We spray greenhouse vegetables by hand, which is slow and puts people in the mist.
We need a self-driving spraying cart that runs on the heating pipes between the crop rows, works alone and comes back by itself.

1. Rails: 51 mm pipes, 425 mm between centres, tops 100 mm above the ground. Their ends rest on the concrete path. Cross pipes lie level with the tops, so nothing between the rails may hang lower.
2. Rows up to 130 m. Speed adjustable from 20 to 80 m/min; stop from full speed within 1 m.
3. Spray both sides at once, from 0.25 to 1.1 m above the pipes, with at least 13 l/min at 40 bar. Each height can be aimed and shut off.
4. Every row end has a 3/8 inch coupling on our spray main, which gives up to 65 bar. Parts that carry liquid must bear 80 bar.
5. Body above the wheels at most 340 mm wide. Whole cart within 700 mm wide, 1,500 mm long and 1,700 mm high.
6. At most 180 kg ready to work. One person moves it from row to row on the path with no more than 300 N.
7. Four hours' work on a charge, charged where it stands, aired to EN 62485-3.
8. Constant damp and crop chemicals; electrical parts to IP54.
9. Controls at 1.0 to 1.4 m, covered, with an emergency stop that can be struck without opening anything.
10. Sixty carts a year, at no more than €6,500 each for parts and labour.

## Design

**Design decisions**

1. **What a wet row asks of the drive.** I tally about 175 kg and reckon with the 180 allowed. Rolling takes 180 × 9.81 × 0.02 = 35 N. Reaching 80 m/min (1.33 m/s) in 2 s takes 180 × 0.67 = 121 N. With a light pull from the supply line, I need about 180 N at the pipes.

2. **No tank.** Ten size 01 tips pass 14.6 l/min at 40 bar. A 130 m row at 20 m/min would need a 95 litre tank, and a pump on board 4 MPa × 0.000243 m³/s = 970 W. The cart therefore draws from the main through a hose. 150 m of 10 mm bore loses about 17 bar, so the main stands at 57 bar, inside its 65.

3. **The hose is laid, not dragged.** With the reel on the path, the cart would drag 0.28 kg/m × 130 m × 9.81 × 0.5 = 179 N of hose, which would double the pull it needs. With the reel on the cart, the hose lies still. The cart drives out dry and sprays on the way home. The mast is at the far end, so the body leaves the mist behind.

4. **A tall, thin reel.** A drum on a vertical axis, Ø280 on a Ø150 core, would need a coil about 1 m high. I set the axis across the cart instead: Ø750 flanges, 188 mm apart, on a Ø300 core. Ten layers of eleven turns hold 110 × π × 0.45 = 156 m.
   - The flange bearings are 40 mm deep. Outside the flanges they would push the body past 340 mm, so both bearings reach into the open core.
   - The reel sits 17 mm right of centre. That leaves 64 mm between its left rim and the panel for the chain and a 45° strut, and 30 mm on the right.

5. **Pipes and path on one axle.** Retractable path wheels would need a lift at both ends. Each Ø25 axle end carries a Ø80 roller, a guide cone and a Ø200 wheel.
   - In the row the wheels hang outside the pipes, 60 mm below their tops and 40 mm above the ground.
   - On the path the rollers pass 9 mm over the pipe ends, then take over as the pipes rise.
   - The cones leave about 2 mm of side play either way.
   - A 6 mm polyurethane tread on a nylon core grips the wet pipe.
   - The price: the same axle speed gives 2.5 times the ground speed on the path, so there the cart is pushed or creeps.

6. **Travel drive.** A 350 W, 3,000 rpm motor with a 10:1 gearhead and a 14:13 chain turns the axle at 323 rpm, or 81 m/min. Its 9 N m gives 9 / 0.04 = 225 N against the 180 needed. The small axle sprocket lets its guard pass 4 mm above the cross pipes. A 2 N m spring brake sets when power fails. A button on the panel releases it for pushing, or a lever if the batteries are flat.

7. **Reel drive.** At 36:1 the reel turns at 83 rpm, which still winds 83 m/min on the bare core. A clutch set to 16 N m limits the hose pull to 55 N on the full coil and 101 N on the first layer. An encoder is left out for cost; a level wind isn't in the model yet.

8. **Spray mast.** Five levels, 250 mm apart, carry a swivel nozzle on each side. The mast is 316 tube, 25 × 2 mm; 80 bar gives 8 × 21 / 4 = 42 MPa hoop stress. Its wet part ends just above the top nozzles, so little air is trapped, and drains at its foot.

9. **Batteries low, on a sled.** Travel and the average hose pull take (35 + 70 N) × 1.33 m/s / 0.6 = 233 W. With coils and electronics I allow 300 W, so four hours take 1,200 Wh. Two 12.8 V, 80 Ah lithium batteries hold 2,048 Wh and weigh about 22 kg, where lead ones would weigh 44. They need a lithium charger set to 28.8 V. They lie under the reel and slide out at the operator's end; a plug at the far end parts as they are drawn.

10. **Frame and lift-off hood.** The frame is mostly 25 × 2 mm square tube in 304, which needs no paint in the damp. The side panels are painted aluminium, 5.4 kg the pair where steel would be 15.8. A fixed hood would block the reel, so the hood plugs into the front posts. A 300 N push on the handle, 378 mm above the hood's foot, bends each Ø25 × 2 hoop by 150 × 378 / 770 = 74 MPa, taking no help from its rear end.

11. **Controls on the slope.** The panel lies at 35° under a clear lid. The stop button stands 6.7 mm through a notch in the lid. Moulding tools at, say, €20,000 would add €330 a cart in the first year. Both halves of the box are instead vacuum-formed over one form.

**Making, at 60 a year**
- Frame: tube sawn and drilled in jigs; plates laser-cut; all TIG welded and passivated.
- Panels, cowl and battery box: laser-cut sheet, folded or rolled where the shape needs it. The box and the side panels are painted aluminium.
- Axles, reel shaft and bosses: turned, with milled keyseats where needed.
- Rollers and cones: turned nylon with broached keyways; treads moulded on.
- Hose guide, pads and clamps: cut or milled from acetal and polyethylene.
- Hinge parts: sintered PA12, with no tool.
- Bought: gearmotors, stainless chains and bearings, clutch, rotary union, valve, filter, nozzles, hoses, batteries, drive case and switches.
- Cables: battery, motor and charging leads and the control harness run up the right rear post, sensor and valve leads along the left. All enter the cases through glands, and none crosses a moving joint.

**Assembly**
1. Weld the frame, hood, reel parts and mast.
2. Lift in the axles with their bearings; fit rollers, cones and wheels.
3. Mount the gearmotors, travel chain and battery box.
4. Lower in the reel; fit clutch, chain, plumbing, hose and drive case.
5. Plug on the hood with its controls; connect the cables.
6. Slide in the wired batteries and close the door.
7. Fit the rear panel, mast, side panels and hatches; test pressure and stops.

For service, the upper hatches open by hand on filter and valve. The lower ones open on chains and brake release; their screws need a key, which is a nuisance before each push by hand. So the fourth button on the covered panel releases both brakes through the controller, with the motors unpowered, and the chains stay shut in. The brakes set again at a second press, after 10 s at rest or at the stop button. The lever is left for flat batteries.

**Check against the brief**
1. Rails: met with new treads; apart from the rollers, the lowest point between them is 4 mm above the tops. Tread wear eats into that, so it sets the tread's life.
2. Row length: met, 130 m with 150 m of hose. Speed: 81 m/min calculated at the motor's rated speed, a thin margin that 0.6 mm of tread wear uses up. The travel pinion must go from 14 teeth to 15, for 87 m/min and 210 N; to be tested on a low battery. Coming back: the controller is to count the idler axle's pulses from where the rail sensor first sees pipe, and creep over the last 3 m; to be tested. Stopping: 180 × 1.33² / (2 × 265 N) = 0.6 m at a grip of 0.3; to be tested on wet pipe.
3. Spray: 14.6 l/min (13 asked); nozzles 0.22 to 1.22 m above the pipes (0.25 to 1.1 asked); each can be aimed and shut. Met by calculation.
4. Pressure: hoses, their 3/8 inch coupling, nozzle holders and welded parts are specified for 80 bar, union, filter, flow switch and valve for 100. The supplier must still confirm the nozzle holders' rating; to be tested.
5. Size: met as drawn. Body 309 mm over its screws, of 340; whole cart 633 × 1,301 × 1,505 mm, of 700 × 1,500 × 1,700. The scanners must fit into the 200 mm of length left.
6. Mass: not yet shown with castors, scanners and level wind. As drawn it is about 175 kg by calculation, of which batteries and filled hose are 64. Lead batteries and steel side panels would make it 205.7 kg before cables; 205.7 − 22 − 10.4 + 2 for cables = 175.3 kg. Pushing straight takes about 35 N plus gearbox drag. Turning is missed: swung sideways about the far axle, 0.5 × 1,770 N × 0.555 m (the wheels' mean distance) on a 1.08 m lever is about 455 N, so it takes two people or a turning trolley. Fixed axles are the cause. For turning, a hand lever must put the operator's end on swivel castors that fold above the pipe tops, which leaves at most 0.5 × 1,770 N × 0.281 m / 1.08 m = 230 N, were all the weight on the far axle. Their place beside the battery door, the force on the lever and their lock are to be worked out. Castors, scanners and level wind have about 5 kg left between them; to be tallied, and any excess saved elsewhere.
7. Charge: four hours use 59 % of the nominal energy; to be tested. Each row of air slots gives 3 × 5.69 = 17.1 cm² against my estimate of 14.8 needed for lead batteries, so the airing is met by calculation. Slots 10 mm high instead of 12 would give 14.4 and fall short.
8. IP54: to be tested. Gaps of about 10 mm beside the cowl let drips in, so the electrical parts have their own seals. The battery box is aired. Proximity sensors, flow switch and charging socket still need a stated rating. Chemicals: not shown; the buyer must list them, to be checked against 304, brass, the plastics and the hose.
9. Controls: met for the panel, at 1.10 to 1.26 m of the 1.0 to 1.4 asked, on the path and on the pipes. Missed for the brake lever at about 0.3 m, which is needed only with flat batteries: a cable must bring its pull up to the panel, unless the buyer, still to be asked, agrees to it.
10. Cost: not costed. Common tube, laser-cut plate and one form for two shells serve it. The two laser scanners and the lithium pack work against it: they may take more than half of the €6,500, so they must be costed first.

Two more points stay open: there is no bumper, so people must be kept out of the row, and the fixed guide won't wind evenly. The hose meets the coil's edges at 13° or more, where a plain drum takes about 2°, so a level wind must be designed and tested. At full speed a bumper would need 0.6 m of give, so a safety laser scanner at each end must stop the cart short of anyone in the row; whether leaves, mist or the cart's own hose trip it is to be tested. Until then guarding people is missed: the scanners' places, their fields and their wiring into the stop circuit are to be worked out.

The model that follows has neither the scanners nor the castors yet. I hold back its release for both, and for the level wind, the pinion, the brake lever, the chemicals, the missing IP ratings, the nozzle holders' rating and the costing.

design.py (build123d, millimetres) builds the pieces and their assembly, and ends with product, the parts list, where each made piece names the folder of its shop programs. Its other words: bodies: what moves as one, the first standing still; joins: how the copies of a body hold; joints: a tree, each at 0 in the pose drawn; holds_by: the pair that keeps a setting, or hand, or load; stops: copies that meet at the end of a range; couples: gears, screws, belts and cables; rolls: how it runs on the floor; cables: drawn only; order: each copy with the way it comes from, and how far; show: about six seconds of the product at work; along: threaded on before the wire is fixed; yearly: how many are made in a year; spec: the ratings, loads, sizes and flows of such a product; drives: what moves each axis. Part 1 of 4:

FILE: design.py
"""Greenhouse pipe-rail spraying robot: x across the rails, y from the hose end to the mast end, z up."""

import math
from collections import namedtuple
from functools import cache

from build123d import *


X, Y, Z, NX, NY, NZ = (1, 0, 0), (0, 1, 0), (0, 0, 1), (-1, 0, 0), (0, -1, 0), (0, 0, -1)
O, SIDES, CUT = (0, 0, 0), (-1, 1), Mode.SUBTRACT
ON = (Align.CENTER, Align.CENTER, Align.MIN)

# Standard threads: diameter, pitch
G14, G38, G12 = (13.157, 1.337), (16.662, 1.337), (20.955, 1.814)  # ISO 228 G1/4, G3/8, G1/2, made up with thread sealant
PITCH = {3: 0.5, 4: 0.7, 5: 0.8, 6: 1.0, 8: 1.25, 10: 1.5}
RUN_OUT = 3  # pitches of tap drill beyond a blind thread
CLEAR = {3: 3.4, 4: 4.5, 5: 5.5, 6: 6.6, 8: 9, 10: 11}
WASHER_T = 1.6  # ISO 7089 M8 and ISO 7093 M6

# ---------------------------------------------------------------- frame
BODY_W, TUBE, TUBE_R = 300, 25, 3
WALL, BAR_WALL, PANEL_T, PLATE_T, THICK_T, LUG_T = 2, 1.5, 1, 5, 8, 3
RIVET_HOLE, RIVET_L, RIVET_THREAD = 6, 8, 6  # blind rivet nut M4, as long as it is when set
OUT_X = BODY_W / 2 - PANEL_T
SIDE_X, IN_X = OUT_X - TUBE / 2, OUT_X - TUBE
FRONT_Y, REAR_Y = -95, 860  # the near faces of the front and rear posts
BACK_Y, RAIL_Y = REAR_Y + TUBE, FRONT_Y + TUBE
RAIL_L = REAR_Y - RAIL_Y
FOOT_Z, SEAM_Z, COLLAR_T = 94, 550, 3
BASE_Z = 140  # underside of the base rails
BEAM_Z = 505  # underside of the side beams
TIE_Z = (420, 742.5)  # undersides of the ties between the rear posts
RUNG_Z, TOP_Z = 1365, 1505
FRONT_BAR, FRONT_BAR_Z = (10, 20), 311
GUIDE_BAR, GUIDE_BAR_Z = (40, 20), 423
SENSOR_BAR, SENSOR_BAR_L, SENSOR_BAR_Z = 20, 590, 175
STRUT, STRUT_L, STRUT_ANGLE, STRUT_FOOT = 30, 400, 45, (-86, 426)
STRUT_BOLTS = (265, 375)
SLEEVE_D, SLEEVE_HOLE = 12, 12.1  # welded in and dressed flush where a bolt would crush a tube
STRUT_X = -IN_X + STRUT  # its inner face
SILL_Z, SILL_Y, SILL_NOTCH = 95, -42, (96, -68)
POST_Z, REEL_POST_L, TALL_POST_L, LEFT_POST_Y = BEAM_Z + TUBE, 225, 455, 145
GUARD_SCREW_Z, HOSE_CLIP_Z = (560, 760, 960), 965
RAIL_HOLES = (40, 320, RAIL_L - 320, RAIL_L - 40)
POST_SIDE_Z, POST_BACK_Z = (335, 700, 1000), (220, 560, 900, 1240)
POST_FACE_Z = (375, 449)  # two screws on the face of each front post
HATCH, HATCH_LAP, HATCH_Y, HATCH_Z = (215, 315), 20, 747.5, (342.5, 837.5)  # below to chains and brake release, above to filter and valve

# ---------------------------------------------------------------- hood
HOOP_Y, KNEE_Z, HOOD_Z, SLOPE_ANGLE, HOOP_R = FRONT_Y + TUBE / 2, 1068, 1310, 35, 100
SLOPE_L = (HOOD_Z - KNEE_Z) / math.sin(math.radians(SLOPE_ANGLE))
CROWN_Y = HOOP_Y + SLOPE_L * math.cos(math.radians(SLOPE_ANGLE))
SHOULDER, PLUG_D, PLUG_L = 4, 20.8, 15
SPIGOT_D, SPIGOT_L, SPIGOT_SCREW = 20.6, 75, 60
HANDLE_Z, HANDLE_Y, COPE = 932, -168, 7
COWL_W, COWL_N, COWL_S = 230, 7.5, 50
HANDLE_WALL, COWL_T, COWL_GAP, PANEL_LAP = 1.5, 1.5, 2, 8
TAB_S, COWL_SCREW_S = (140, 290), 340
TAB_W, TAB_X, HANGER_X, HANGER_L = 25, 97, 106, 30
COWL_BAR_Y, COWL_SCREW_X, HOOP_CLIP_Y = (340, 820), 100, (580, 790)

# ---------------------------------------------------------------- running gear
WHEEL_D, TYRE_W, TYRE_T, WHEELBASE = 200, 50, 18, 780
AXLE_Z, AXLE_D = WHEEL_D / 2, 25
TRACK = 425  # greenhouse pipe rail of 51 mm heating pipe; another track takes axles and rollers of another length
ROLLER_D, ROLLER_X = 80, 152
CONE_X, CONE_D, CONE_W = TRACK / 2 + 20.5, (95, 140), 23
WHEEL_X = CONE_X + CONE_W
END_PLAY = 1  # the end washer seats on the axle and leaves the nylon room to swell
AXLE_L = 2 * (WHEEL_X + TYRE_W + END_PLAY)
HUB_BORE, TREAD_T, TREAD_DRAFT, AXLE_SPACER = 25.1, 6, 1, (32, 26)  # the polyurethane tread grips a wet pipe
KEY, KEY_DEPTH, KEY_TOP = (8, 7), 4, 15.8  # DIN 6885 8 x 7
WHEEL_KEY_L, WHEEL_KEY_X, SHORT_KEY_L = 110, WHEEL_X - 16, 25
END_WASHER_D, END_THREAD = 40, 26
AXLE_PLATE_X, AXLE_PLATE_W, AXLE_SLOT = 140, 136, 38
FlangeUnit = namedtuple("FlangeUnit", "bore bolts ear body_d ear_t body_h ring_d ring_w height")
UNIT_205 = FlangeUnit(25, 99, 16, 68, 13.5, 27, 34, 34.1, 35.8)  # ISO 3228 two-bolt housing for M10 with a UC205 insert
UNIT_206 = FlangeUnit(30, 116.5, 15.5, 80, 14, 30.5, 40.5, 38.1, 40.2)  # ISO 3228 two-bolt housing for M10 with a UC206 insert
DISC_X, DISC_D, DISC_TEETH, DISC_NOTCH = -102, 68, 12, 8
DISC_HUB_D, DISC_HUB_L, DISC_SEAT = 33, 14, 30
SENSOR_GAP, RAIL_GAP, SENSOR_LUG_W = 1, 6, 28
RAIL_SENSOR_Y, RAIL_FOOT_Z, RAIL_BOLT_DX = 930, 92, 15

# ---------------------------------------------------------------- drives
CHAIN_P, CHAIN_ROLLER, CHAIN_H, CHAIN_GAP, CHAIN_W, TOOTH_W = 12.7, 8.5, 11.8, 7.8, 15, 7.2  # ISO 606 08B-1
TRAVEL_TEETH, TRAVEL_LINKS, TRAVEL_CHAIN_X = (14, 13), 42, -92
REEL_TEETH, REEL_LINKS, REEL_CHAIN_X = (13, 39), 112, -112
MOTOR_X, MOTOR_FLANGE, MOTOR_BOLTS, MOTOR_PILOT, MOTOR_SLOT = -65, 90, 72, 50, 10
MOTOR_L, MOTOR_SHAFT_D, MOTOR_SHAFT_L, MOTOR_LEAD = 175, 20, 53, 111
BRAKE_L, BRAKE_LEVER = 32, 70
SPROCKET_L, SPROCKET_HUB = 25, {13: 39, 14: 42}
MOTOR_PLATE_Y, MOTOR_PLATE_TOP = 715, 495
GUARD_T, GUARD_W, GUARD_DEPTH, GUARD_LOW, GUARD_SCREWS = 1.5, 94, 41, -36, ((-30, 80), (30, 80))  # about the drive axle; it passes 4 above the pipes' tops

# ---------------------------------------------------------------- reel
REEL_X, REEL_Y, REEL_Z, REEL_D, REEL_W, RIM_D = 17, 310, 708, 750, 188, 12
FLANGE_T, RIM_SEAT, SUNK_D = 6, 2, 13.5  # the rim's middle lies RIM_SEAT out from the flange's inner face
CORE_X = (REEL_X - REEL_W / 2, REEL_X + REEL_W / 2)
CORE_D, CORE_T, FLANGE_HOLE = 300, 2, 244
TIE_D, TIE_COUNT, TIE_START, TIE_R, TIE_THREAD = 12, 6, 23, 141.9, 14
HUB_X, HUB_WINDOW, HUB_WINDOW_R = (-36, 28), 70, 88
SHAFT_D, SHAFT_X, SHAFT_BORE, OUTLET_X = 30, (-144, 93), 12, -2
CLUTCH_BORE, CLUTCH_X, CLUTCH_KEY, CLUTCH_KEY_L, CLUTCH_KEY_DEPTH = 20, -98, (6, 6), 32, 3.5  # DIN 6885 6 x 6
CARRIER_X, CARRIER_W, CARRIER_H, CARRIER_R, CARRIER_BOLTS, SHAFT_HOLE = 84, 200, 90, 8, 56, 38
HOSE_D, COIL_D, COIL_TURNS = 17, 600, 11
HOSE_BORE, COIL_LAYERS, FERRULE_L = 10, 10, 32
CORE_WINDOW_W, CORE_WINDOW_R, CORE_WINDOW_ANGLE = 56, 10, 46
ELBOW_D, ELBOW_CORNER, ELBOW_BEND, ELBOW_ANGLE, ELBOW_END, ELBOW_SEAT = 18, 112, 36, 105, 18, 5.5
UNION_PORT, UNION_PORT_R = 37, 32
DRAG_AT, DRAG_W, DRAG_T, DRAG_L, DRAG_STEP, DRAG_PITCH = (235, 662), 32, 0.8, 130, 3, 16
DRAG_PRELOAD = 12  # degrees that the leaf is bent further than it sits
DRAG_PAD = (32, 30, STRUT_X + DRAG_STEP)  # width, length and the x of its back
GUIDE_X, GUIDE_Z, GUIDE_Y, GUIDE_SIZE, GUIDE_EYE, GUIDE_SCREWS = 20, 391, -92, (72, 42, 20), 26, 50
GUIDE_R, EYE_R = 14, 4
SHOE_EYE, SHOE_R, SHOE_FILLET = 25, 46, 8.5  # the hose bends no tighter than 55

# ---------------------------------------------------------------- battery box
BOX_W, BOX_Z, BOX_H, BOX_FRONT = 190, 118, 198, -62
BOX_T, BOX_BACK, BOX_LIP, DOOR_LIP = 2, 665, 17, 22
BOX_L, FLOOR_Z, BOX_TOP = BOX_BACK - BOX_FRONT, BOX_Z + BOX_T, BOX_Z + BOX_H
BOX_PLAY = 0.4  # on each side of the lid and the door, for the powder coat and the bends' scatter
AIR_SLOT, AIR_SLOT_X, AIR_SLOT_Z = (50, 12), (-56, 0, 56), (133, 292)  # EN 62485-3 inlet and outlet for charging in place
BUFFER, BUFFER_X, BUFFER_Y = (30, 15), (-80, 0, 80), -58
LID_SCREW_Y, LID_SCREW_Z = (-20, 620), BOX_TOP - 11
DOOR_SCREW_Y, DOOR_SCREW_Z = BOX_FRONT + 13, (190, 270)
BOX_BOLT_X, BOX_BOSS_Y, BOX_BOSS_D = 45, 130, 16
BATTERY, POST_AT, POST_D, PACK_FRONT = (175, 315, 175), (70, 128, 170), 17, -6  # EN 50342 LB4
PACK_Y, PACK_Z = (PACK_FRONT, PACK_FRONT + 2 * BATTERY[1]), FLOOR_Z + BOX_T
BATTERY_Y = [PACK_FRONT + (k + 0.5) * BATTERY[1] for k in (0, 1)]
SLED_W, UPSTAND_W, UPSTAND_TOP, TONGUE_Y, SLED_SCREW = 182, 130, 272, -38, (79.5, -28)
STRAP_Z, STRAP_W, STRAP_T = 257, 25, 1.5
FUSES_AT, PACK_PLUG_AT, FOOT_PITCH = (-10, 185), (-5, 205), 60  # x, z
PACK_BLOCK, PLUG_NOSE = (56, 44, 36), (40, 20, 22)  # fuse block, plug and socket
PACK_WAYS = {"main": (12, 13), "drives": (0, 20), "logic": (-8, 27), "charge": (-15, 33)}  # their terminals

# ---------------------------------------------------------------- drive case: x, y up, z out from its back
DRIVE_CASE, DRIVE_CASE_Z, DRIVE_BASE_H, DRIVE_LID_H, DRIVE_WALL = (190, 240), 1180, 90, 20, 3
DRIVE_FIXINGS, DRIVE_LID_SCREWS, DRIVE_PLATE_SCREWS = (120, 200), (172, 222), (80, 170)
DRIVE_PLATE, DRIVE_PLATE_Z = (172, 196), 9
CONTACTOR_AT, STRIP_AT, MINUS_AT = (0, -52), (68, -52), (-68, -52)
DRIVER, DRIVER_HOLES, DRIVER_AT, STANDOFF_L = (80, 100), (70, 90), ((42, 46), (-42, 46)), 8
DRIVER_SUPPLY, DRIVER_MOTOR, DRIVER_SIGNAL = (0, -36), (0, 34), (-31, -22)  # plugs on the board
LEAD_H, LOW_LEAD_H = 64, 26
LARGE_DRIVE_GLANDS = {"harness": (STRIP_AT[0], LEAD_H), "travel": (DRIVER_AT[0][0], LEAD_H), "reel": (DRIVER_AT[1][0], LEAD_H)}  # x, z
SMALL_DRIVE_GLANDS = {"plus": (10, LEAD_H), "minus": (MINUS_AT[0], LEAD_H), "logic": (STRIP_AT[0], LOW_LEAD_H)}
DRIVE_VENT = (-16, LOW_LEAD_H)

# ---------------------------------------------------------------- control box: x, s up the slope, n square to it
CASE_W, CASE_S, CASE_R, CASE_EDGE, CASE_DRAFT, FORM_H = 194, (18, 318), 10, 5, 3, 47
CASE_WALL = 2.75  # drawn from 4 mm sheet
SHELL_H = FORM_H + CASE_WALL
CASE_FLANGE = (224, 320)
GASKET_T, SQUEEZE, FLANGE_S, GASKET_STOP = 3, 1, (22, 80, 215, 314), 7  # closed-cell EPDM foam; a ring at each screw ends the squeeze
FLANGE_GAP = (GASKET_T - SQUEEZE) / 2
SEAM_N = COWL_N - PLATE_T - HANGER_L - CASE_WALL - FLANGE_GAP
FACE_N, CASE_N = SEAM_N + FLANGE_GAP + SHELL_H, SEAM_N - FLANGE_GAP - SHELL_H
COWL_TOP = COWL_N + COWL_T
HANGERS, FLANGE_BOLTS = ([(side * HANGER_X, s) for side in SIDES for s in row] for row in (TAB_S, FLANGE_S))
STOP_AT, MAIN_AT, SOCKET_AT, DISPLAY_AT, VENT_N = (-60, 84), (60, 84), (68, 37), (0, 233), -8
BUTTONS_AT, SWITCH_HOLE = [(x, 185) for x in (-60, -20, 20, 60)], 22.5  # IEC 60947-5-1 D22; the fourth button lifts the brakes for pushing
DISPLAY_HOLES, DISPLAY_BEZEL, DISPLAY_VIEW, SPACER_L = (75, 31), (68, 24), (62, 16), 10  # 16 x 2 LCD module
CONTROLLER, CONTROLLER_HOLES, CONTROLLER_S, BOARD_T, BOARD_R = (160, 120), (150, 110), 220, 1.6, 3
BOARD_N = CASE_N + CASE_WALL + SPACER_L
CASE_GLANDS, GLAND_N = {"harness": 45, "valve": 5, "flow": -17, "wheel": -39, "rail": -61}, -62
CHARGE_GLAND = (72, -47)  # x, n
TERMINAL_S, TERMINAL_X = (167, 273), {"stop": -60, "main": 40}
COVER_W, COVER_S, COVER_N, COVER_T, COVER_R = 228, (53, 320), 42, 3, 4
STOP_HEAD, STOP_COLLAR, STOP_NOTCH = (40, 11), 17, 46  # the head stands through a notch in the shut lid, where a palm strikes it
PIVOT, ARM_X, ARM_W, ARM_SCREWS = (335, 34), 72, 8, (294, 312)
TO_CROWN = (SLOPE_L - HOOP_R * math.tan(math.radians(SLOPE_ANGLE / 2)) - PIVOT[0], PIVOT[1] + HOOP_R)
COVER_SWING = round(180 + math.degrees(math.acos((HOOP_R + COWL_TOP + COVER_N + COVER_T - PIVOT[1]) / math.hypot(*TO_CROWN)) - math.atan2(*TO_CROWN)), 1)  # open, it lies on the cowl's crown
BLOCK_W, BLOCK_L, BLOCK_PITCH, PIN_HOLE, PILOT_D, PILOT_L = 12, 26, 14, 4.3, 2.3, 9
BLOCK_X = ARM_X + ARM_W / 2 + 0.8 + BLOCK_W / 2
BLOCK_SCREWS = [(side * BLOCK_X, PIVOT[0] + way * BLOCK_PITCH / 2) for side in SIDES for way in SIDES]
CATCH_S, CATCH_SIZE, CATCH_SCREWS, MAGNET = 185, (12, 70, 14), 44, (8, 3)

# ---------------------------------------------------------------- mast and plumbing
MAST_X, MAST_D = 16, 25
MAST_FOOT, MAST_HEAD, MAST_TOP, MAST_PLUG_L, DRAIN_L = 250, 1300, 1490, 8, 12  # the liquid ends at MAST_HEAD, so that no air is trapped
CLAMP, CLAMP_SCREWS, CLAMP_GAP = (70, 20.5, 20), 44, 0.4  # the screws draw the gap shut
CLAMP_Z = (TIE_Z[0] + TUBE / 2, RUNG_Z + 15)
MAST_Y = BACK_Y + THICK_T + CLAMP[1] + CLAMP_GAP / 2
LEVELS, INLET_Z, GAUGE_Z = [280 + 250 * k for k in range(5)], 615, 1155
BOSS_SPIGOT, NOZZLE_BOSS, HOSE_BOSS = 5, (18, 20, 8), (22, 22, 10)  # diameter, length, bore
SWIVEL_Z, HEAD_Y, AIM = 24, 12, (-45, 90)
TRAIN_Y, VALVE_Z, VALVE_L, VALVE_BASE, VALVE_SCREWS, VALVE_LIFT = 780, TIE_Z[1] + TUBE / 2, 70, 22, 26, 4
SWITCH_L, FILTER_L, HOSE_BEND, HOSE_TOP = 75, 80, 55, 1040
CLIP_REACH, CLIP_D, BUNDLE_CLIP_D, HOSE_CLIP_H, HOSE_CLIP_FLOOR = 26, 16, 25, 14.5, 3


# ================================================================ places and features
def place(at, z=Z, x=None):
    return Location(Plane(origin=at, x_dir=x or (Y if abs(z[0]) > 0.9 else X), z_dir=z))


def polar(r, degrees, centre=(0, 0)):
    return centre[0] + r * math.cos(math.radians(degrees)), centre[1] + r * math.sin(math.radians(degrees))


def corners(size, centre=(0, 0)):
    return [(centre[0] + i * size[0] / 2, centre[1] + j * size[1] / 2) for i in SIDES for j in SIDES]


SLOPE = Pos(0, HOOP_Y, KNEE_Z) * Rot(SLOPE_ANGLE, 0, 0)
UP_SLOPE, NORMAL = (0, *polar(1, SLOPE_ANGLE)), (0, *polar(1, SLOPE_ANGLE + 90))
SIDE_VIEW = Location(Plane.YZ)  # a plate's x and y lie along the product's y and z
REEL = Pos(0, REEL_Y, REEL_Z) * SIDE_VIEW


def on_slope(x, s, n):
    return tuple((SLOPE * Pos(x, s, n)).position)


def on_strut(along):
    return polar(along, STRUT_ANGLE, STRUT_FOOT)


Drilling = namedtuple("Drilling", "at along d depth tapped", defaults=(False,))


def rod(at, along, d, length, mode=Mode.ADD):
    with Locations(place(at, along)):
        Cylinder(d / 2, length, align=ON, mode=mode)


def bore(at, along, d, depth):
    rod(at, along, d, depth, CUT)


def drill(holes):
    for hole in holes:
        bore(*hole[:4])


def block(low, high, mode=Mode.ADD):
    with Locations(low):
        Box(*(b - a for a, b in zip(low, high)), align=Align.MIN, mode=mode)


def hexagon(at, along, flats, length, mode=Mode.ADD):
    with BuildSketch(Plane(place(at, along))) as six:
        RegularPolygon(flats / 2, 6, major_radius=False)
    extrude(six.sketch, length, mode=mode)


def turned(points, mode=Mode.ADD):
    """Revolves an outline of (radius, z) about z."""
    with BuildSketch(Plane.XZ) as section:
        Polygon(*points, align=None)
    revolve(section.sketch, Axis.Z, mode=mode)


def holes(points, d):
    with Locations(*points):
        Circle(d / 2, mode=CUT)


def rounded_hull(*circles):
    """The outline round circles (x, y, radius) that are listed anticlockwise."""
    with BuildSketch() as outline:
        tangents = []
        for (ax, ay, ar), (bx, by, br) in zip(circles, circles[1:] + circles[:1]):
            way = math.degrees(math.atan2(by - ay, bx - ax) - math.acos((ar - br) / math.hypot(bx - ax, by - ay)))
            tangents += [polar(ar, way, (ax, ay)), polar(br, way, (bx, by))]
        Polygon(*tangents, align=None)
        for x, y, r in circles:
            with Locations((x, y)):
                Circle(r)
    return outline.sketch


def bent_strip(points, thickness, radius):
    """The edge of a sheet whose middle runs through the points; radius is the inside of its bends."""
    with BuildSketch() as edge:
        with BuildLine():
            FilletPolyline(*points, radius=radius + thickness / 2)
        trace(line_width=thickness)
    return edge.sketch


def pipe(path, d, bore_d):
    with BuildSketch(Plane(origin=path @ 0, z_dir=path % 0)) as ring:
        Circle(d / 2)
        Circle(bore_d / 2, mode=CUT)
    sweep(ring.sketch, path)


def route(points, radius):
    with BuildLine() as line:
        FilletPolyline(*points, radius=radius)
    return line.wire()


# ================================================================ frame: 304 tube and plate, TIG welded
Tube = namedtuple("Tube", "length holes w h wall", defaults=((), TUBE, TUBE, WALL))
HALF = TUBE / 2
FRONT_POST = Tube(SEAM_Z - COLLAR_T - FOOT_Z, [
    Drilling((0, HALF, SEAM_Z - SPIGOT_SCREW - FOOT_Z), NY, CLEAR[6], WALL + 2),
    *[Drilling((0, -HALF, z - FOOT_Z), Y, RIVET_HOLE, WALL + 2) for z in POST_FACE_Z]])
REAR_POST = Tube(TOP_Z - TUBE - BASE_Z, [
    *[Drilling((side * HALF, 0, z - BASE_Z), (-side, 0, 0), RIVET_HOLE, WALL + 2) for side in SIDES for z in POST_SIDE_Z],
    *[Drilling((0, HALF, z - BASE_Z), NY, RIVET_HOLE, WALL + 2) for z in POST_BACK_Z],
    Drilling((0, HALF, HOOD_Z - BASE_Z), NY, SLEEVE_HOLE, TUBE)])
SIDE_RAIL = Tube(RAIL_L, [Drilling((HALF, 0, z), NX, RIVET_HOLE, WALL + 2) for z in RAIL_HOLES])
CROSS_TUBE = Tube(2 * IN_X)
BOX_BEARER = Tube(2 * IN_X, [Drilling((-HALF, 0, IN_X + side * BOX_BOLT_X), X, SLEEVE_HOLE, WALL + 2) for side in SIDES])
TOP_RUNG = Tube(2 * OUT_X)
CENTRE_POST = Tube(TOP_Z - RUNG_Z - 2 * TUBE)
REEL_POST = Tube(REEL_POST_L, [Drilling((0, HALF, REEL_Z + side * CARRIER_BOLTS / 2 - POST_Z), NY, SLEEVE_HOLE, TUBE) for side in SIDES])
HOSE_POST = Tube(TALL_POST_L, [*REEL_POST.holes, Drilling((0, -HALF, HOSE_CLIP_Z - POST_Z), Y, RIVET_HOLE, WALL + 2)])
GUARD_POST = Tube(TALL_POST_L, [Drilling((0, -HALF, z - POST_Z), Y, RIVET_HOLE, WALL + 2) for z in GUARD_SCREW_Z])
STRUT_TUBE = Tube(STRUT_L, [Drilling((STRUT / 2, 0, z), NX, SLEEVE_HOLE, STRUT) for z in STRUT_BOLTS], STRUT, STRUT)
GUIDE_TUBE = Tube(IN_X - STRUT_X, (), *GUIDE_BAR)
FRONT_TUBE = Tube(2 * IN_X, (), *FRONT_BAR, BAR_WALL)
SENSOR_TUBE = Tube(SENSOR_BAR_L, [Drilling((SENSOR_BAR / 2, 0, (SENSOR_BAR_L - TRACK) / 2 + side * RAIL_BOLT_DX), NX, SLEEVE_HOLE, SENSOR_BAR) for side in SIDES], SENSOR_BAR, SENSOR_BAR, BAR_WALL)


def square_tube(tube):
    with BuildPart() as part:
        with BuildSketch():
            RectangleRounded(tube.w, tube.h, TUBE_R)
            RectangleRounded(tube.w - 2 * tube.wall, tube.h - 2 * tube.wall, TUBE_R - tube.wall, mode=CUT)
        extrude(amount=tube.length)
        drill(tube.holes)
    return part.part


def make_front_post():
    return square_tube(FRONT_POST)


def make_rear_post():
    return square_tube(REAR_POST)


def make_side_rail():
    return square_tube(SIDE_RAIL)


def make_cross_tube():
    return square_tube(CROSS_TUBE)


def make_box_bearer():
    return square_tube(BOX_BEARER)


def make_top_rung():
    return square_tube(TOP_RUNG)


def make_centre_post():
    return square_tube(CENTRE_POST)


def make_reel_post():
    return square_tube(REEL_POST)


def make_hose_post():
    return square_tube(HOSE_POST)


def make_guard_post():
    return square_tube(GUARD_POST)


def make_strut():
    return square_tube(STRUT_TUBE)


def make_guide_bar():
    return square_tube(GUIDE_TUBE)


def make_front_bar():
    return square_tube(FRONT_TUBE)


def make_sensor_bar():
    return square_tube(SENSOR_TUBE)


def make_sill_plate():
    with BuildPart() as part:
        with BuildSketch():
            with Locations((0, FRONT_Y)):
                Rectangle(2 * IN_X, SILL_NOTCH[1] - FRONT_Y, align=(Align.CENTER, Align.MIN))
                Rectangle(2 * SILL_NOTCH[0], SILL_Y - FRONT_Y, align=(Align.CENTER, Align.MIN))
            fillet(vertices().filter_by(lambda v: abs(v.X) < IN_X - 1), 4)
            holes([(x, BUFFER_Y) for x in BUFFER_X], 6)
        extrude(amount=THICK_T)
    return part.part


def make_axle_plate():
    """Open downward, so that an axle is lifted in with its bearings on."""
    top, half, low = BASE_Z - AXLE_Z, AXLE_PLATE_W / 2, -UNIT_205.body_d / 2
    with BuildPart() as part:
        with BuildSketch():
            Polygon((half, top), (-half, top), (-half, -12), (-AXLE_SLOT / 2, low), (AXLE_SLOT / 2, low), (half, -12), align=None)
            with Locations((0, low)):
                SlotCenterToCenter(-2 * low, AXLE_SLOT, rotation=90, mode=CUT)
            fillet(vertices().filter_by(lambda v: v.Y < -1), 4)
            holes([(side * UNIT_205.bolts / 2, 0) for side in SIDES], CLEAR[10])
        extrude(amount=PLATE_T)
    return part.part


def centre_distance(teeth, links):
    free = links - sum(teeth) / 2
    return CHAIN_P / 4 * (free + math.sqrt(free**2 - 2 * ((teeth[1] - teeth[0]) / math.pi) ** 2))


TRAVEL_MOTOR = (WHEELBASE, AXLE_Z + centre_distance(TRAVEL_TEETH, TRAVEL_LINKS))
REEL_MOTOR = (WHEELBASE, REEL_Z - math.sqrt(centre_distance(REEL_TEETH, REEL_LINKS) ** 2 - (WHEELBASE - REEL_Y) ** 2))


def make_motor_plate():
    """Its slots tension the two chains."""
    near = BOX_BACK + TUBE
    with BuildPart() as part:
        with BuildSketch():
            Polygon((near, BASE_Z), (REAR_Y, BASE_Z), (REAR_Y, MOTOR_PLATE_TOP), (MOTOR_PLATE_Y, MOTOR_PLATE_TOP), (MOTOR_PLATE_Y, BASE_Z + 80), (near, BASE_Z + 40), align=None)
            fillet(vertices().filter_by(lambda v: v.X < REAR_Y - 1 and v.Y > BASE_Z + 1), 15)
            for centre, way in ((TRAVEL_MOTOR, 90), (REEL_MOTOR, 0)):
                with Locations(centre):
                    SlotCenterToCenter(MOTOR_SLOT, MOTOR_PILOT + 1, rotation=way, mode=CUT)
                with Locations(*corners((MOTOR_BOLTS, MOTOR_BOLTS), centre)):
                    SlotCenterToCenter(MOTOR_SLOT, CLEAR[8], rotation=way, mode=CUT)
            holes([(WHEELBASE + y, AXLE_Z + z) for y, z in GUARD_SCREWS], 4)
        extrude(amount=PLATE_T)
    return part.part


def lug(length, width, thickness, bores, radius=5):
    """A plate welded on by its edge at x = 0; bores are (x, y, diameter)."""
    with BuildPart() as part:
        with BuildSketch():
            Rectangle(length, width, align=(Align.MIN, Align.CENTER))
            fillet(vertices().group_by(Axis.X)[-1], radius)
            for x, y, d in bores:
                holes([(x, y)], d)
        extrude(amount=thickness)
    return part.part


def make_valve_plate():
    return lug(REAR_Y - TRAIN_Y + 25, TUBE, PLATE_T, [(REAR_Y - TRAIN_Y + side * VALVE_SCREWS / 2, 0, CLEAR[5]) for side in SIDES])


def make_sensor_lug():
    reach = AXLE_PLATE_X + PLATE_T + DISC_X + LUG_T / 2
    return lug(reach + 14, SENSOR_LUG_W, LUG_T, [(reach, 0, 12.5)])


def make_guide_lug():
    """A fork between the hose guide and its shoe, which keep the hose off it."""
    drop = GUIDE_BAR_Z - GUIDE_BAR[1] / 2 - GUIDE_Z
    length = drop + GUIDE_SIZE[1] / 2
    with BuildPart() as part:
        with BuildSketch():
            Rectangle(length, GUIDE_SIZE[0], align=(Align.MIN, Align.CENTER))
            fillet(vertices().group_by(Axis.X)[-1], GUIDE_R)
            with Locations((length, 0)):
                SlotCenterToCenter(GUIDE_SIZE[1], GUIDE_EYE + 10, mode=CUT)
            fillet(vertices().group_by(Axis.X)[-1].sort_by(Axis.Y)[1:3], 3)
            holes([(drop, side * GUIDE_SCREWS / 2) for side in SIDES], CLEAR[5])
        extrude(amount=LUG_T)
    return part.part


def make_clamp_plate():
    with BuildPart() as part:
        with BuildSketch():
            RectangleRounded(CLAMP[0] + 10, CLAMP[2], 3)
            holes([(side * CLAMP_SCREWS / 2, 0) for side in SIDES], 6)
        extrude(amount=THICK_T)
    return part.part


def make_case_bar():
    """Two carry the drive case between the rear posts"""
    with BuildPart() as part:
        with BuildSketch():
            Rectangle(2 * IN_X, TUBE)
            holes([(side * DRIVE_FIXINGS[0] / 2, 0) for side in SIDES], CLEAR[5])
        extrude(amount=LUG_T)
    return part.part


def tube_cap(size, wall=WALL):
    """A ribbed plug for square tube."""
    with BuildPart() as part:
        with BuildSketch():
            RectangleRounded(size, size, TUBE_R)
        extrude(amount=3)
        chamfer(faces().sort_by(Axis.Z)[-1].edges(), 0.8)
        with BuildSketch():
            RectangleRounded(size - 2 * wall, size - 2 * wall, TUBE_R - wall + 0.5)
            Rectangle(size - 9, size - 9, mode=CUT)
        extrude(amount=-10)
    return part.part


def make_post_collar():
    with BuildPart() as part:
        with BuildSketch():
            RectangleRounded(TUBE, TUBE, TUBE_R)
            Circle(TUBE / 2 - WALL, mode=CUT)
        extrude(amount=COLLAR_T)
    return part.part


# ================================================================ hood and panels
HOOP_POINTS = [(HOOP_Y, SEAM_Z + SHOULDER), (HOOP_Y, KNEE_Z), (CROWN_Y, HOOD_Z), (REAR_Y - SHOULDER, HOOD_Z)]
HOOP_SCREWS = [(HOOP_Y, 600), (HOOP_Y, 870), on_slope(0, 190, 0)[1:], (410, HOOD_Z), (760, HOOD_Z)]
PANEL_SCREWS = [*HOOP_SCREWS, *[(BACK_Y - HALF, z) for z in POST_SIDE_Z], *[(RAIL_Y + y, z + HALF) for y in RAIL_HOLES for z in (BASE_Z, BEAM_Z)]]


def hoop_holes(side):
    return [*[Drilling((side * HALF, y, z), (-side, 0, 0), RIVET_HOLE, WALL + 2) for y, z in HOOP_SCREWS],
            *[Drilling((-side * HALF, y, HOOD_Z), (side, 0, 0), RIVET_HOLE, WALL + 2) for y in HOOP_CLIP_Y]]


def hoop(side):
    with BuildPart() as part:
        pipe(route([(0, y, z) for y, z in HOOP_POINTS], HOOP_R), TUBE, TUBE - 2 * WALL)
        drill(hoop_holes(side))
    return part.part


def make_left_hoop():
    return hoop(-1)


def make_right_hoop():
    return hoop(1)


def make_handle():
    """The origin lies midway between the hoops, whose shape is coped into both ends."""
    leg = HANDLE_Y - HOOP_Y
    with BuildPart() as part:
        with BuildLine() as line:
            Line((-SIDE_X, -COPE), (-SIDE_X, leg))
            ThreePointArc((-SIDE_X, leg), (0, leg - SIDE_X), (SIDE_X, leg))
            Line((SIDE_X, leg), (SIDE_X, -COPE))
        pipe(line.wire(), TUBE, TUBE - 2 * HANDLE_WALL)
        with Locations((-SIDE_X, 0), (SIDE_X, 0)):
            Cylinder(HALF, 2 * TUBE, mode=CUT)
    return part.part


def stepped(*steps, edge=0.5):
    """The outline (radius, z) of a round piece from z = 0: steps of (diameter, length), both ends chamfered."""
    points, z = [], 0
    for d, length in steps:
        points += [(d / 2, z), (d / 2, z + length)]
        z += length
    first, last = points[0][0], points[-1][0]
    return [(first - edge, 0), (first, edge), *points[1:-1], (last, z - edge), (last - edge, z)]


def round_piece(outline):
    turned([(0, outline[0][1]), *outline, (0, outline[-1][1])])


SPIGOT = stepped((SPIGOT_D, SPIGOT_L), (TUBE, SHOULDER), (PLUG_D, PLUG_L), edge=1)
SPIGOT_HOLE = Drilling((0, SPIGOT_D / 2, SPIGOT_L - SPIGOT_SCREW), NY, 6, SPIGOT_D, True)
HOOP_PLUG = stepped((TUBE, SHOULDER), (PLUG_D, PLUG_L))


def make_hoop_spigot():
    with BuildPart() as part:
        round_piece(SPIGOT)
        drill([SPIGOT_HOLE])
    return part.part


def make_hoop_plug():
    with BuildPart() as part:
        round_piece(HOOP_PLUG)
        bore(O, Z, 8, SHOULDER + PLUG_L)
    return part.part


TAB_ROOT = SIDE_X - math.sqrt(HALF**2 - (COWL_N - PLATE_T) ** 2)  # where a tab's lower edge meets the hoop


def make_cowl_tab():
    return lug(TAB_ROOT - TAB_X, TAB_W, PLATE_T, [(TAB_ROOT - HANGER_X, 0, CLEAR[4])], 4)


def make_cowl_bar():
    with BuildPart() as part:
        with BuildSketch():
            Rectangle(2 * TAB_ROOT, TAB_W)
            holes([(side * COWL_SCREW_X, 0) for side in SIDES], 4)
        extrude(amount=PLATE_T)
    return part.part


def make_hinge_bar():
    """Carries the lid's hinges under the cowl"""
    with BuildPart() as part:
        with BuildSketch():
            with Locations((0, PIVOT[0])):
                Rectangle(2 * TAB_ROOT, TAB_W)
            holes(BLOCK_SCREWS, CLEAR[3])
            holes([(0, COWL_SCREW_S)], 4)
        extrude(amount=PLATE_T)
    return part.part


def make_cowl():
    """The origin lies at the hoops' knee, y up the slope."""
    middle, half = COWL_N + COWL_T / 2, math.radians(SLOPE_ANGLE / 2)
    level = Pos(0, SLOPE_L, 0) * Rot(-SLOPE_ANGLE, 0, 0)
    end = (level * Pos(0, REAR_Y - COWL_GAP - CROWN_Y, middle)).position
    with BuildPart() as part:
        extrude(Plane.YZ * bent_strip([(COWL_S, middle), (SLOPE_L + middle * math.tan(half), middle), (end.Y, end.Z)], COWL_T, HOOP_R + COWL_N), COWL_W / 2, both=True)
        with BuildSketch():
            with Locations((0, CASE_S[1] + 1)):
                RectangleRounded(2 * TAB_X, CASE_S[1], CASE_R, align=(Align.CENTER, Align.MAX))
            with Locations(*HANGERS, (0, COWL_SCREW_S)):
                Circle(CLEAR[4] / 2)
            with Locations(*BLOCK_SCREWS):
                Circle(CLEAR[3] / 2)
        extrude(amount=2 * COWL_N, mode=CUT)
        for side in SIDES:
            for y in COWL_BAR_Y:
                with Locations(level * Pos(side * COWL_SCREW_X, y - CROWN_Y, middle)):
                    Cylinder(CLEAR[5] / 2, 2 * COWL_T, mode=CUT)
    return part.part


HATCH_SCREWS = corners((HATCH[0] - HATCH_LAP, HATCH[1] - HATCH_LAP))


def make_side_panel():
    front, top = HOOP_Y - PANEL_LAP, HOOD_Z + PANEL_LAP
    knee = (front, KNEE_Z + PANEL_LAP * math.tan(math.radians((90 - SLOPE_ANGLE) / 2)))
    crown = (CROWN_Y - PANEL_LAP * math.tan(math.radians(SLOPE_ANGLE / 2)), top)
    with BuildPart() as part:
        with BuildSketch():
            Polygon((front, BASE_Z), (BACK_Y, BASE_Z), (BACK_Y, top), crown, knee, align=None)
            fillet(vertices().filter_by(lambda v: v.X < REAR_Y and v.Y > SEAM_Z), HOOP_R + PANEL_LAP)
            fillet(vertices().filter_by(lambda v: v.X > REAR_Y or v.Y < SEAM_Z), 5)
            holes(PANEL_SCREWS, CLEAR[5])
            with Locations(*[(HATCH_Y, z) for z in HATCH_Z]):
                RectangleRounded(HATCH[0] - 2 * HATCH_LAP, HATCH[1] - 2 * HATCH_LAP, 15, mode=CUT)
                holes(HATCH_SCREWS, RIVET_HOLE)
        extrude(amount=PANEL_T)
    return part.part


def make_hatch():
    with BuildPart() as part:
        with BuildSketch():
            RectangleRounded(*HATCH, HATCH_LAP / 2)
            holes(HATCH_SCREWS, CLEAR[5])
        extrude(amount=PANEL_T)
    return part.part


def make_rear_panel():
    """Keeps the spray off the drives"""
    low, top = SENSOR_BAR_Z + SENSOR_BAR / 2 + 5, HOOD_Z + PANEL_LAP
    with BuildPart() as part:
        with BuildSketch():
            with Locations((0, low)):
                Rectangle(2 * OUT_X, top - low, align=(Align.CENTER, Align.MIN))
            with Locations((-OUT_X, HOOD_Z), (OUT_X, HOOD_Z)):
                Rectangle(2 * TUBE, 30, mode=CUT)
            fillet(vertices(), 4)
            with Locations((MAST_X, CLAMP_Z[0])):
                RectangleRounded(CLAMP[0] + 22, CLAMP[2] + 12, 5, mode=CUT)
            holes([(MAST_X, INLET_Z)], 34)
            holes([(side * SIDE_X, z) for side in SIDES for z in POST_BACK_Z], CLEAR[5])
        extrude(amount=PANEL_T)
    return part.part


# ================================================================ axles and wheels
def keyseat(middle, length, width, floor):
    """A round-ended keyseat along z, open toward +y."""
    with BuildSketch(Plane(origin=(0, floor, middle), x_dir=Z, z_dir=Y)) as slot:
        SlotOverall(length, width)
    extrude(slot.sketch, 10, mode=CUT)


def keyed_bore(d, width, top, low, high):
    bore((0, 0, low), Z, d, high - low)
    block((-width / 2, 0, low), (width / 2, top, high), CUT)


WHEEL_SEATS = [(side * WHEEL_KEY_X, WHEEL_KEY_L) for side in SIDES]
SPROCKET_KEY_X = TRAVEL_CHAIN_X - TOOTH_W / 2 + SPROCKET_L / 2
DRIVE_SEATS = [*WHEEL_SEATS, (SPROCKET_KEY_X, SHORT_KEY_L)]
AXLE = [(r, z - AXLE_L / 2) for r, z in stepped((AXLE_D, AXLE_L), edge=1)]


def axle(seats):
    with BuildPart() as part:
        round_piece(AXLE)
        for side in SIDES:
            bore((0, 0, side * AXLE_L / 2), (0, 0, -side), 10, END_THREAD)
        for middle, length in seats:
            keyseat(middle, length, KEY[0], AXLE_D / 2 - KEY_DEPTH)
    return part.part


def make_drive_axle():
    return axle(DRIVE_SEATS)


def make_idler_axle():
    return axle(WHEEL_SEATS)


def parallel_key(size, length):
    with BuildPart() as part:
        with BuildSketch(Plane(origin=O, x_dir=Z, z_dir=Y)):
            SlotOverall(length, size[0])
        extrude(amount=size[1])
    return part.part


RING_X = AXLE_PLATE_X - UNIT_205.height + UNIT_205.ring_w  # the end of the bearing's inner ring
ROLLER_CORE_D = ROLLER_D - 2 * TREAD_T
ROLLER_CORE = [(r, z + ROLLER_X) for r, z in stepped((ROLLER_CORE_D, CONE_X - ROLLER_X))]
CONE = [(CONE_D[0] / 2, 0), (CONE_D[1] / 2, CONE_W - 3), (CONE_D[1] / 2, CONE_W - 0.5), (CONE_D[1] / 2 - 0.5, CONE_W)]


def lead_ins(d, low, high, edge=0.8):
    turned([(0, low), (d / 2 + edge, low), (d / 2, low + edge), (d / 2, high - edge), (d / 2 + edge, high), (0, high)], CUT)


def make_roller_core():
    with BuildPart() as part:
        round_piece(ROLLER_CORE)
        lead_ins(HUB_BORE, ROLLER_X, CONE_X)
        keyed_bore(HUB_BORE, KEY[0] + 0.1, KEY_TOP, ROLLER_X, CONE_X)
    return part.part


def make_roller_tread():
    """Polyurethane, moulded on to the core between its chamfers."""
    (inner, start), (_, end), outer = *ROLLER_CORE[1:3], ROLLER_D / 2
    with BuildPart() as part:
        turned([(inner, start), (outer, start + TREAD_DRAFT), (outer, end - TREAD_DRAFT), (inner, end)])
        fillet(edges().filter_by(GeomType.CIRCLE).group_by(SortBy.RADIUS)[-1], 1.5)
    return part.part


def make_guide_cone():
    with BuildPart() as part:
        round_piece(CONE)
        lead_ins(HUB_BORE, 0, CONE_W)
        keyed_bore(HUB_BORE, KEY[0] + 0.1, KEY_TOP, 0, CONE_W)
    return part.part


def make_wheel_centre():
    rim = WHEEL_D / 2 - TYRE_T
    with BuildPart() as part:
        turned([(0, 0), (rim, 0), (rim, TYRE_W), (rim - 8, TYRE_W), (rim - 12, 32), (34, 32), (30, TYRE_W), (0, TYRE_W)])
        lead_ins(HUB_BORE, 0, TYRE_W)
        keyed_bore(HUB_BORE, KEY[0] + 0.1, KEY_TOP, 0, TYRE_W)
    return part.part


def make_tyre():
    with BuildPart() as part:
        with BuildSketch(Plane.XZ):
            with Locations((WHEEL_D / 2, 0)):
                Rectangle(TYRE_T, TYRE_W, align=(Align.MAX, Align.MIN))
            fillet(vertices().group_by(Axis.X)[-1], 7)
        revolve(axis=Axis.Z)
    return part.part


def ring(outer, inner, height):
    with BuildPart() as part:
        with BuildSketch():
            Circle(outer / 2)
            Circle(inner / 2, mode=CUT)
        extrude(amount=height)
    return part.part


def make_axle_spacer():
    """Takes the roller's thrust to the bearing's inner ring."""
    return ring(*AXLE_SPACER, ROLLER_X - RING_X)


def make_post_sleeve():
    return ring(SLEEVE_D, CLEAR[8], TUBE)


def make_strut_sleeve():
    return ring(SLEEVE_D, CLEAR[8], STRUT)


THREADED_BUSH = stepped((SLEEVE_D, SENSOR_BAR))


def make_threaded_bush():
    with BuildPart() as part:
        round_piece(THREADED_BUSH)
        bore(O, Z, 6, SENSOR_BAR)
    return part.part


def make_end_washer():
    return ring(END_WASHER_D, CLEAR[10], LUG_T)


def bearing_housing(unit):
    """Housing, outer ring and seals; z = 0 is the face that is bolted down."""
    with BuildPart() as part:
        for side in SIDES:
            extrude(rounded_hull((0, 0, unit.body_d / 2), (side * unit.bolts / 2, 0, unit.ear)), unit.ear_t)
        rod(O, Z, unit.body_d - 4, unit.body_h)
        fillet(edges().group_by(Axis.Z)[-1], 4)
        bore(O, Z, unit.ring_d + 0.1, unit.body_h)
        bore(O, Z, unit.ring_d + 14, 7)
        for side in SIDES:
            bore((side * unit.bolts / 2, 0, 0), Z, CLEAR[10], unit.ear_t)
    return part.part


def bearing_ring(unit):
    """With one of its two set screws"""
    with BuildPart() as part:
        rod((0, 0, unit.height - unit.ring_w), Z, unit.ring_d, unit.ring_w)
        lead_ins(unit.bore, unit.height - unit.ring_w, unit.height)
        bore((0, 0, unit.height - 4.5), Y, 6, unit.ring_d)
    return part.part


def make_pulse_disc():
    with BuildPart() as part:
        with BuildSketch():
            Circle(DISC_D / 2)
            with PolarLocations(DISC_D / 2, DISC_TEETH):
                RectangleRounded(2 * DISC_NOTCH, DISC_NOTCH, 2, mode=CUT)
            Circle(DISC_SEAT / 2 + 0.1, mode=CUT)
        extrude(amount=LUG_T)
    return part.part


DISC_HUB = stepped((DISC_SEAT, LUG_T), (DISC_HUB_D, DISC_HUB_L))
DISC_HUB_HOLE = Drilling((DISC_HUB_D / 2, 0, LUG_T + DISC_HUB_L - 5), NX, 4, DISC_HUB_D / 4, True)


def make_disc_hub():
    with BuildPart() as part:
        round_piece(DISC_HUB)
        lead_ins(HUB_BORE, 0, LUG_T + DISC_HUB_L, 0.5)
        drill([DISC_HUB_HOLE])
    return part.part


def proximity_sensor(d, length):
    """z = 0 is the sensing face."""
    with BuildPart() as part:
        rod(O, Z, d, length - 6)
        rod(O, Z, d - 3, length)
    return part.part


def make_sensor_bracket():
    """The origin lies on the floor under the sensor bar's back; the slots set the sensor's gap."""
    top, reach = SENSOR_BAR_Z + 20, RAIL_SENSOR_Y - BACK_Y - SENSOR_BAR
    with BuildPart() as part:
        extrude(Plane.YZ * bent_strip([(LUG_T / 2, top), (LUG_T / 2, RAIL_FOOT_Z + LUG_T / 2), (reach + 18, RAIL_FOOT_Z + LUG_T / 2)], LUG_T, 4), RAIL_BOLT_DX + 10, both=True)
        bore((0, reach, RAIL_FOOT_Z), Z, 18.5, LUG_T)
        with BuildSketch(Plane.XZ):
            with Locations(*[(side * RAIL_BOLT_DX, SENSOR_BAR_Z) for side in SIDES]):
                SlotCenterToCenter(16, CLEAR[6], rotation=90)
        extrude(amount=-LUG_T, mode=CUT)
    return part.part


# ================================================================ gearmotors, sprockets and chains
def gearmotor_case(motor_d, lever=0):
    """Gearhead, motor and brake under its cover; z = 0 is the flange's face, and the lead leaves toward +x."""
    with BuildPart() as part:
        with BuildSketch():
            RectangleRounded(MOTOR_FLANGE, MOTOR_FLANGE, 8)
            holes(corners((MOTOR_BOLTS, MOTOR_BOLTS)), 8)
        extrude(amount=-14)
        rod(O, Z, MOTOR_PILOT, 3)
        rod(O, NZ, 80, 62)
        rod((0, 0, -62), NZ, motor_d, MOTOR_L - 62)
        rod((0, 0, -MOTOR_L), NZ, motor_d - 6, BRAKE_L)
        chamfer(edges().group_by(Axis.Z)[0], 4)
        rod((0, 0, -MOTOR_LEAD), X, 18, motor_d / 2 + 4)
        if lever:
            rod((0, 0, -MOTOR_L - BRAKE_L / 2), NY, 10, lever)
        bore((0, 0, 3), NZ, MOTOR_SHAFT_D + 0.06, 43.5)
    return part.part


def gearmotor_shaft():
    with BuildPart() as part:
        round_piece([(r, z - 40) for r, z in stepped((MOTOR_SHAFT_D, 40 + MOTOR_SHAFT_L), edge=1)])
        with BuildSketch(Plane(origin=(0, 0, MOTOR_SHAFT_L - 18), x_dir=Z, z_dir=Y)):
            SlotOverall(CLUTCH_KEY_L, CLUTCH_KEY[0])
        extrude(amount=MOTOR_SHAFT_D / 2 + CLUTCH_KEY[1] - CLUTCH_KEY_DEPTH)
    return part.part


def pitch_radius(teeth):
    return CHAIN_P / 2 / math.sin(math.pi / teeth)


def toothed(teeth, phase):
    """ISO 606 teeth about z = 0, with a gap at the angle phase."""
    with BuildSketch(Plane.XY.offset(-TOOTH_W / 2)) as wheel:
        Circle(pitch_radius(teeth) + 2.6)
        with PolarLocations(pitch_radius(teeth), teeth, phase):
            add(rounded_hull((0, 0, CHAIN_ROLLER / 2 + 0.1), (8, 0, CHAIN_ROLLER / 2 + 3.6)), mode=CUT)
    extrude(wheel.sketch, TOOTH_W)


def chain_layout(a, b, teeth, links):
    """Rollers of a chain round the wheels at a and b, and the angle of a roller on each wheel."""
    radii, span = [pitch_radius(n) for n in teeth], math.dist(a, b)
    way, lean = math.degrees(math.atan2(b[1] - a[1], b[0] - a[0])), math.degrees(math.acos((radii[0] - radii[1]) / span))
    wraps = (teeth[0] * (1 - lean / 180), teeth[1] * lean / 180)
    run = (links - sum(wraps)) / 2
    angles, centres, rollers = (way + lean, way - lean), (a, b), []
    for k in range(links):
        on = int(k >= wraps[0] + run)
        along = k - on * (wraps[0] + run)
        if along <= wraps[on]:
            rollers.append(polar(radii[on], angles[on] + along * 360 / teeth[on], centres[on]))
        else:
            start, end = (Vector(polar(radii[i], angles[1 - on], centres[i])) for i in (on, 1 - on))
            rollers.append(tuple(start + (end - start) * ((along - wraps[on]) / run))[:2])
    return rollers, (angles[0], angles[1] + (-(wraps[0] + run) % 1) * 360 / teeth[1])


TRAVEL_ROLLERS, TRAVEL_PHASE = chain_layout(TRAVEL_MOTOR, (WHEELBASE, AXLE_Z), TRAVEL_TEETH, TRAVEL_LINKS)
REEL_ROLLERS, REEL_PHASE = chain_layout(REEL_MOTOR, (REEL_Y, REEL_Z), REEL_TEETH, REEL_LINKS)


def chain(rollers):
    with BuildPart() as part:
        with BuildSketch() as plates:
            with BuildLine():
                Polyline(*rollers, close=True)
            make_face()
            inside = offset(amount=-4.3, kind=Kind.INTERSECTION, mode=Mode.PRIVATE)
            offset(amount=4.3, kind=Kind.INTERSECTION)
            add(inside, mode=CUT)
            with Locations(*rollers):
                Circle(CHAIN_H / 2)
        for z in (-CHAIN_W / 2, CHAIN_GAP / 2):
            extrude(Pos(0, 0, z) * plates.sketch, (CHAIN_W - CHAIN_GAP) / 2, Z)
        with Locations(*rollers):
            Cylinder(CHAIN_ROLLER / 2, CHAIN_GAP)
    return part.part


SET_SCREW_Z = (SPROCKET_L + CHAIN_W / 2 - TOOTH_W / 2) / 2  # on a sprocket's hub, clear of the chain

def sprocket(teeth, phase, bore_d, key, way):
    """Finished bore, keyway and set screw; the hub points to way along z."""
    low, high = sorted((-way * TOOTH_W / 2, way * (SPROCKET_L - TOOTH_W / 2)))
    with BuildPart() as part:
        toothed(teeth, phase)
        rod((0, 0, low), Z, SPROCKET_HUB[teeth], SPROCKET_L)
        keyed_bore(bore_d, key[0], bore_d / 2 + key[1] / 2 - 0.2, low, high)
        bore((0, 0, way * SET_SCREW_Z), X, 6, SPROCKET_HUB[teeth])
    return part.part


def make_travel_guard():
    """A tray round the axle's sprocket, below the panels; z = 0 lies on the motor plate"""
    middle, side, flat = GUARD_T / 2, (GUARD_W - GUARD_T) / 2, GUARD_W / 2 - 3 * GUARD_T
    low, top = GUARD_LOW + 3 * GUARD_T, GUARD_SCREWS[0][1] + 10
    with BuildPart() as part:
        extrude(Plane.XZ.offset(-low) * bent_strip([(-side, -GUARD_DEPTH), (-side, middle), (side, middle), (side, -GUARD_DEPTH)], GUARD_T, GUARD_T), BASE_Z - AXLE_Z - 2 - low, Y)
        extrude(Plane.YZ * bent_strip([(GUARD_LOW + middle, -GUARD_DEPTH), (GUARD_LOW + middle, middle), (top, middle)], GUARD_T, GUARD_T), flat, both=True)
        with BuildSketch():
            with Locations((0, top)):
                SlotCenterToCenter(2 * top, AXLE_D + 5, rotation=90)
            with Locations(*GUARD_SCREWS):
                Circle(CLEAR[4] / 2)
        extrude(amount=GUARD_T, mode=CUT)
    return part.part


def make_reel_guard():
    """Shuts the gap between the left panel and the reel, ahead of the chain; notched for strut and carrier"""
    inner = CORE_X[0] - RIM_SEAT - RIM_D / 2 - 2
    with BuildPart() as part:
        with BuildSketch():
            with Locations((-OUT_X + 2, POST_Z + 3)):
                Rectangle(inner + OUT_X - 2, TALL_POST_L, align=Align.MIN)
            with Locations((-IN_X - 2, on_strut(STRUT_BOLTS[0])[1] - 17)):
                Rectangle(2 * STRUT, 80, align=Align.MIN, mode=CUT)
            fillet(vertices(), 4)
            holes([(-SIDE_X, z) for z in GUARD_SCREW_Z], CLEAR[5])
        extrude(amount=LUG_T)
    return part.part


CLUTCH_SCREW_Z = -27


def make_clutch_hub():
    """Hub, friction linings, pressure plate, disc spring and adjusting nut about the sprocket at z = 0."""
    face, end, t = CLUTCH_X - REEL_CHAIN_X, SHAFT_X[0] - REEL_CHAIN_X, TOOTH_W / 2
    with BuildPart() as part:
        turned([(0, face), (19, face), (19, 11), (32.5, 11), (32.5, t), (20.5, t), (20.5, -t), (32.5, -t), (32.5, -10), (29, -10), (31, -12), (22, -15), (17, -15), (17, end), (0, end)])
        hexagon((0, 0, -15), NZ, 50, 7)
        keyed_bore(CLUTCH_BORE, CLUTCH_KEY[0], CLUTCH_BORE / 2 + 2.8, end, face)
        bore((0, 0, CLUTCH_SCREW_Z), X, 6, 20)
    return part.part


def make_clutch_sprocket():
    with BuildPart() as part:
        toothed(REEL_TEETH[1], REEL_PHASE[1])
        Cylinder(20.55, TOOTH_W, mode=CUT)
    return part.part


# ================================================================ reel: z along the product's x
TIE_ANGLES = [TIE_START + k * 360 / TIE_COUNT for k in range(TIE_COUNT)]
TIES = [polar(TIE_R, angle) for angle in TIE_ANGLES]
REEL_SHAFT = [(r, z + SHAFT_X[0]) for r, z in stepped((CLUTCH_BORE, CLUTCH_X - SHAFT_X[0]), (SHAFT_D, SHAFT_X[1] - CLUTCH_X), edge=1)]
CLUTCH_KEY_X, UNION_THREAD, BORE_END = (SHAFT_X[0] + CLUTCH_X) / 2, 18, OUTLET_X - 8
OUTLET = [Drilling((SHAFT_D / 2, 0, OUTLET_X), NX, ELBOW_D + 0.25, ELBOW_SEAT), Drilling((SHAFT_D / 2, 0, OUTLET_X), NX, HOSE_BORE, SHAFT_D / 2)]
ELBOW_REACH = ELBOW_BEND * math.tan(math.radians(ELBOW_ANGLE / 2)) + ELBOW_END
ELBOW = [(SHAFT_D / 2 - ELBOW_SEAT, 0, OUTLET_X), (ELBOW_CORNER, 0, OUTLET_X), (*polar(ELBOW_REACH, ELBOW_ANGLE, (ELBOW_CORNER, 0)), OUTLET_X)]


def make_reel_shaft():
    with BuildPart() as part:
        round_piece(REEL_SHAFT)
        bore((0, 0, SHAFT_X[1]), NZ, SHAFT_BORE, SHAFT_X[1] - BORE_END)
        bore((0, 0, SHAFT_X[1]), NZ, G12[0], UNION_THREAD)
        drill(OUTLET)
        keyseat(CLUTCH_KEY_X, CLUTCH_KEY_L, CLUTCH_KEY[0], CLUTCH_BORE / 2 - CLUTCH_KEY_DEPTH)
    return part.part


def make_reel_elbow():
    """Brings the hose's joint out under the core's window, where a spanner turns it."""
    with BuildPart() as part:
        pipe(route(ELBOW, ELBOW_BEND), ELBOW_D, ELBOW_D - 2 * WALL)
    return part.part


def make_reel_hub():
    with BuildPart() as part:
        with BuildSketch():
            Circle(TIE_R)
            Circle(SHAFT_D / 2 + 0.1, mode=CUT)
            holes(TIES, TIE_D + 0.1)
            holes([polar(HUB_WINDOW_R, angle + 180 / TIE_COUNT) for angle in TIE_ANGLES], HUB_WINDOW)
        extrude(amount=LUG_T)
    return part.part


TIE_BAR = stepped((TIE_D, REEL_W))


def make_tie_bar():
    with BuildPart() as part:
        round_piece(TIE_BAR)
        bore(O, Z, 6, TIE_THREAD)
        bore((0, 0, REEL_W), NZ, 6, TIE_THREAD)
    return part.part


def make_reel_core():
    with BuildPart() as part:
        with BuildSketch():
            Circle(CORE_D / 2)
            Circle(CORE_D / 2 - CORE_T, mode=CUT)
        extrude(amount=REEL_W)
        with BuildSketch(Plane.XZ.rotated((0, 0, -CORE_WINDOW_ANGLE / 2))):
            with Locations((CORE_D / 2, OUTLET_X - CORE_X[0])):
                Rectangle(4 * CORE_T, CORE_WINDOW_W)
        revolve(axis=Axis.Z, revolution_arc=CORE_WINDOW_ANGLE, mode=CUT)
        fillet(edges().filter_by(GeomType.LINE).filter_by(lambda e: e.length < 2 * CORE_T and 0 < e.center().Z < REEL_W - 1), CORE_WINDOW_R)
    return part.part


FLANGE_SCREWS = [Drilling((*polar(TIE_R, angle - TIE_START), FLANGE_T), NZ, CLEAR[6], FLANGE_T) for angle in TIE_ANGLES]


def make_reel_flange():
    """z = 0 is the face that the coil presses on."""
    with BuildPart() as part:
        with BuildSketch():
            Circle(REEL_D / 2 - RIM_D - 0.1)
            Circle(FLANGE_HOLE / 2, mode=CUT)
        extrude(amount=FLANGE_T)
        with Locations(*[hole.at for hole in FLANGE_SCREWS]):
            CounterSinkHole(CLEAR[6] / 2, SUNK_D / 2, counter_sink_angle=90)
    return part.part


def make_flange_rim():
    with BuildPart() as part:
        with BuildSketch(Plane.XZ):
            with Locations(((REEL_D - RIM_D) / 2, 0)):
                Circle(RIM_D / 2)
        revolve(axis=Axis.Z)
    return part.part


DRAG_SCREWS = [(DRAG_AT[0] + side * DRAG_PITCH / 2, DRAG_AT[1]) for side in SIDES]
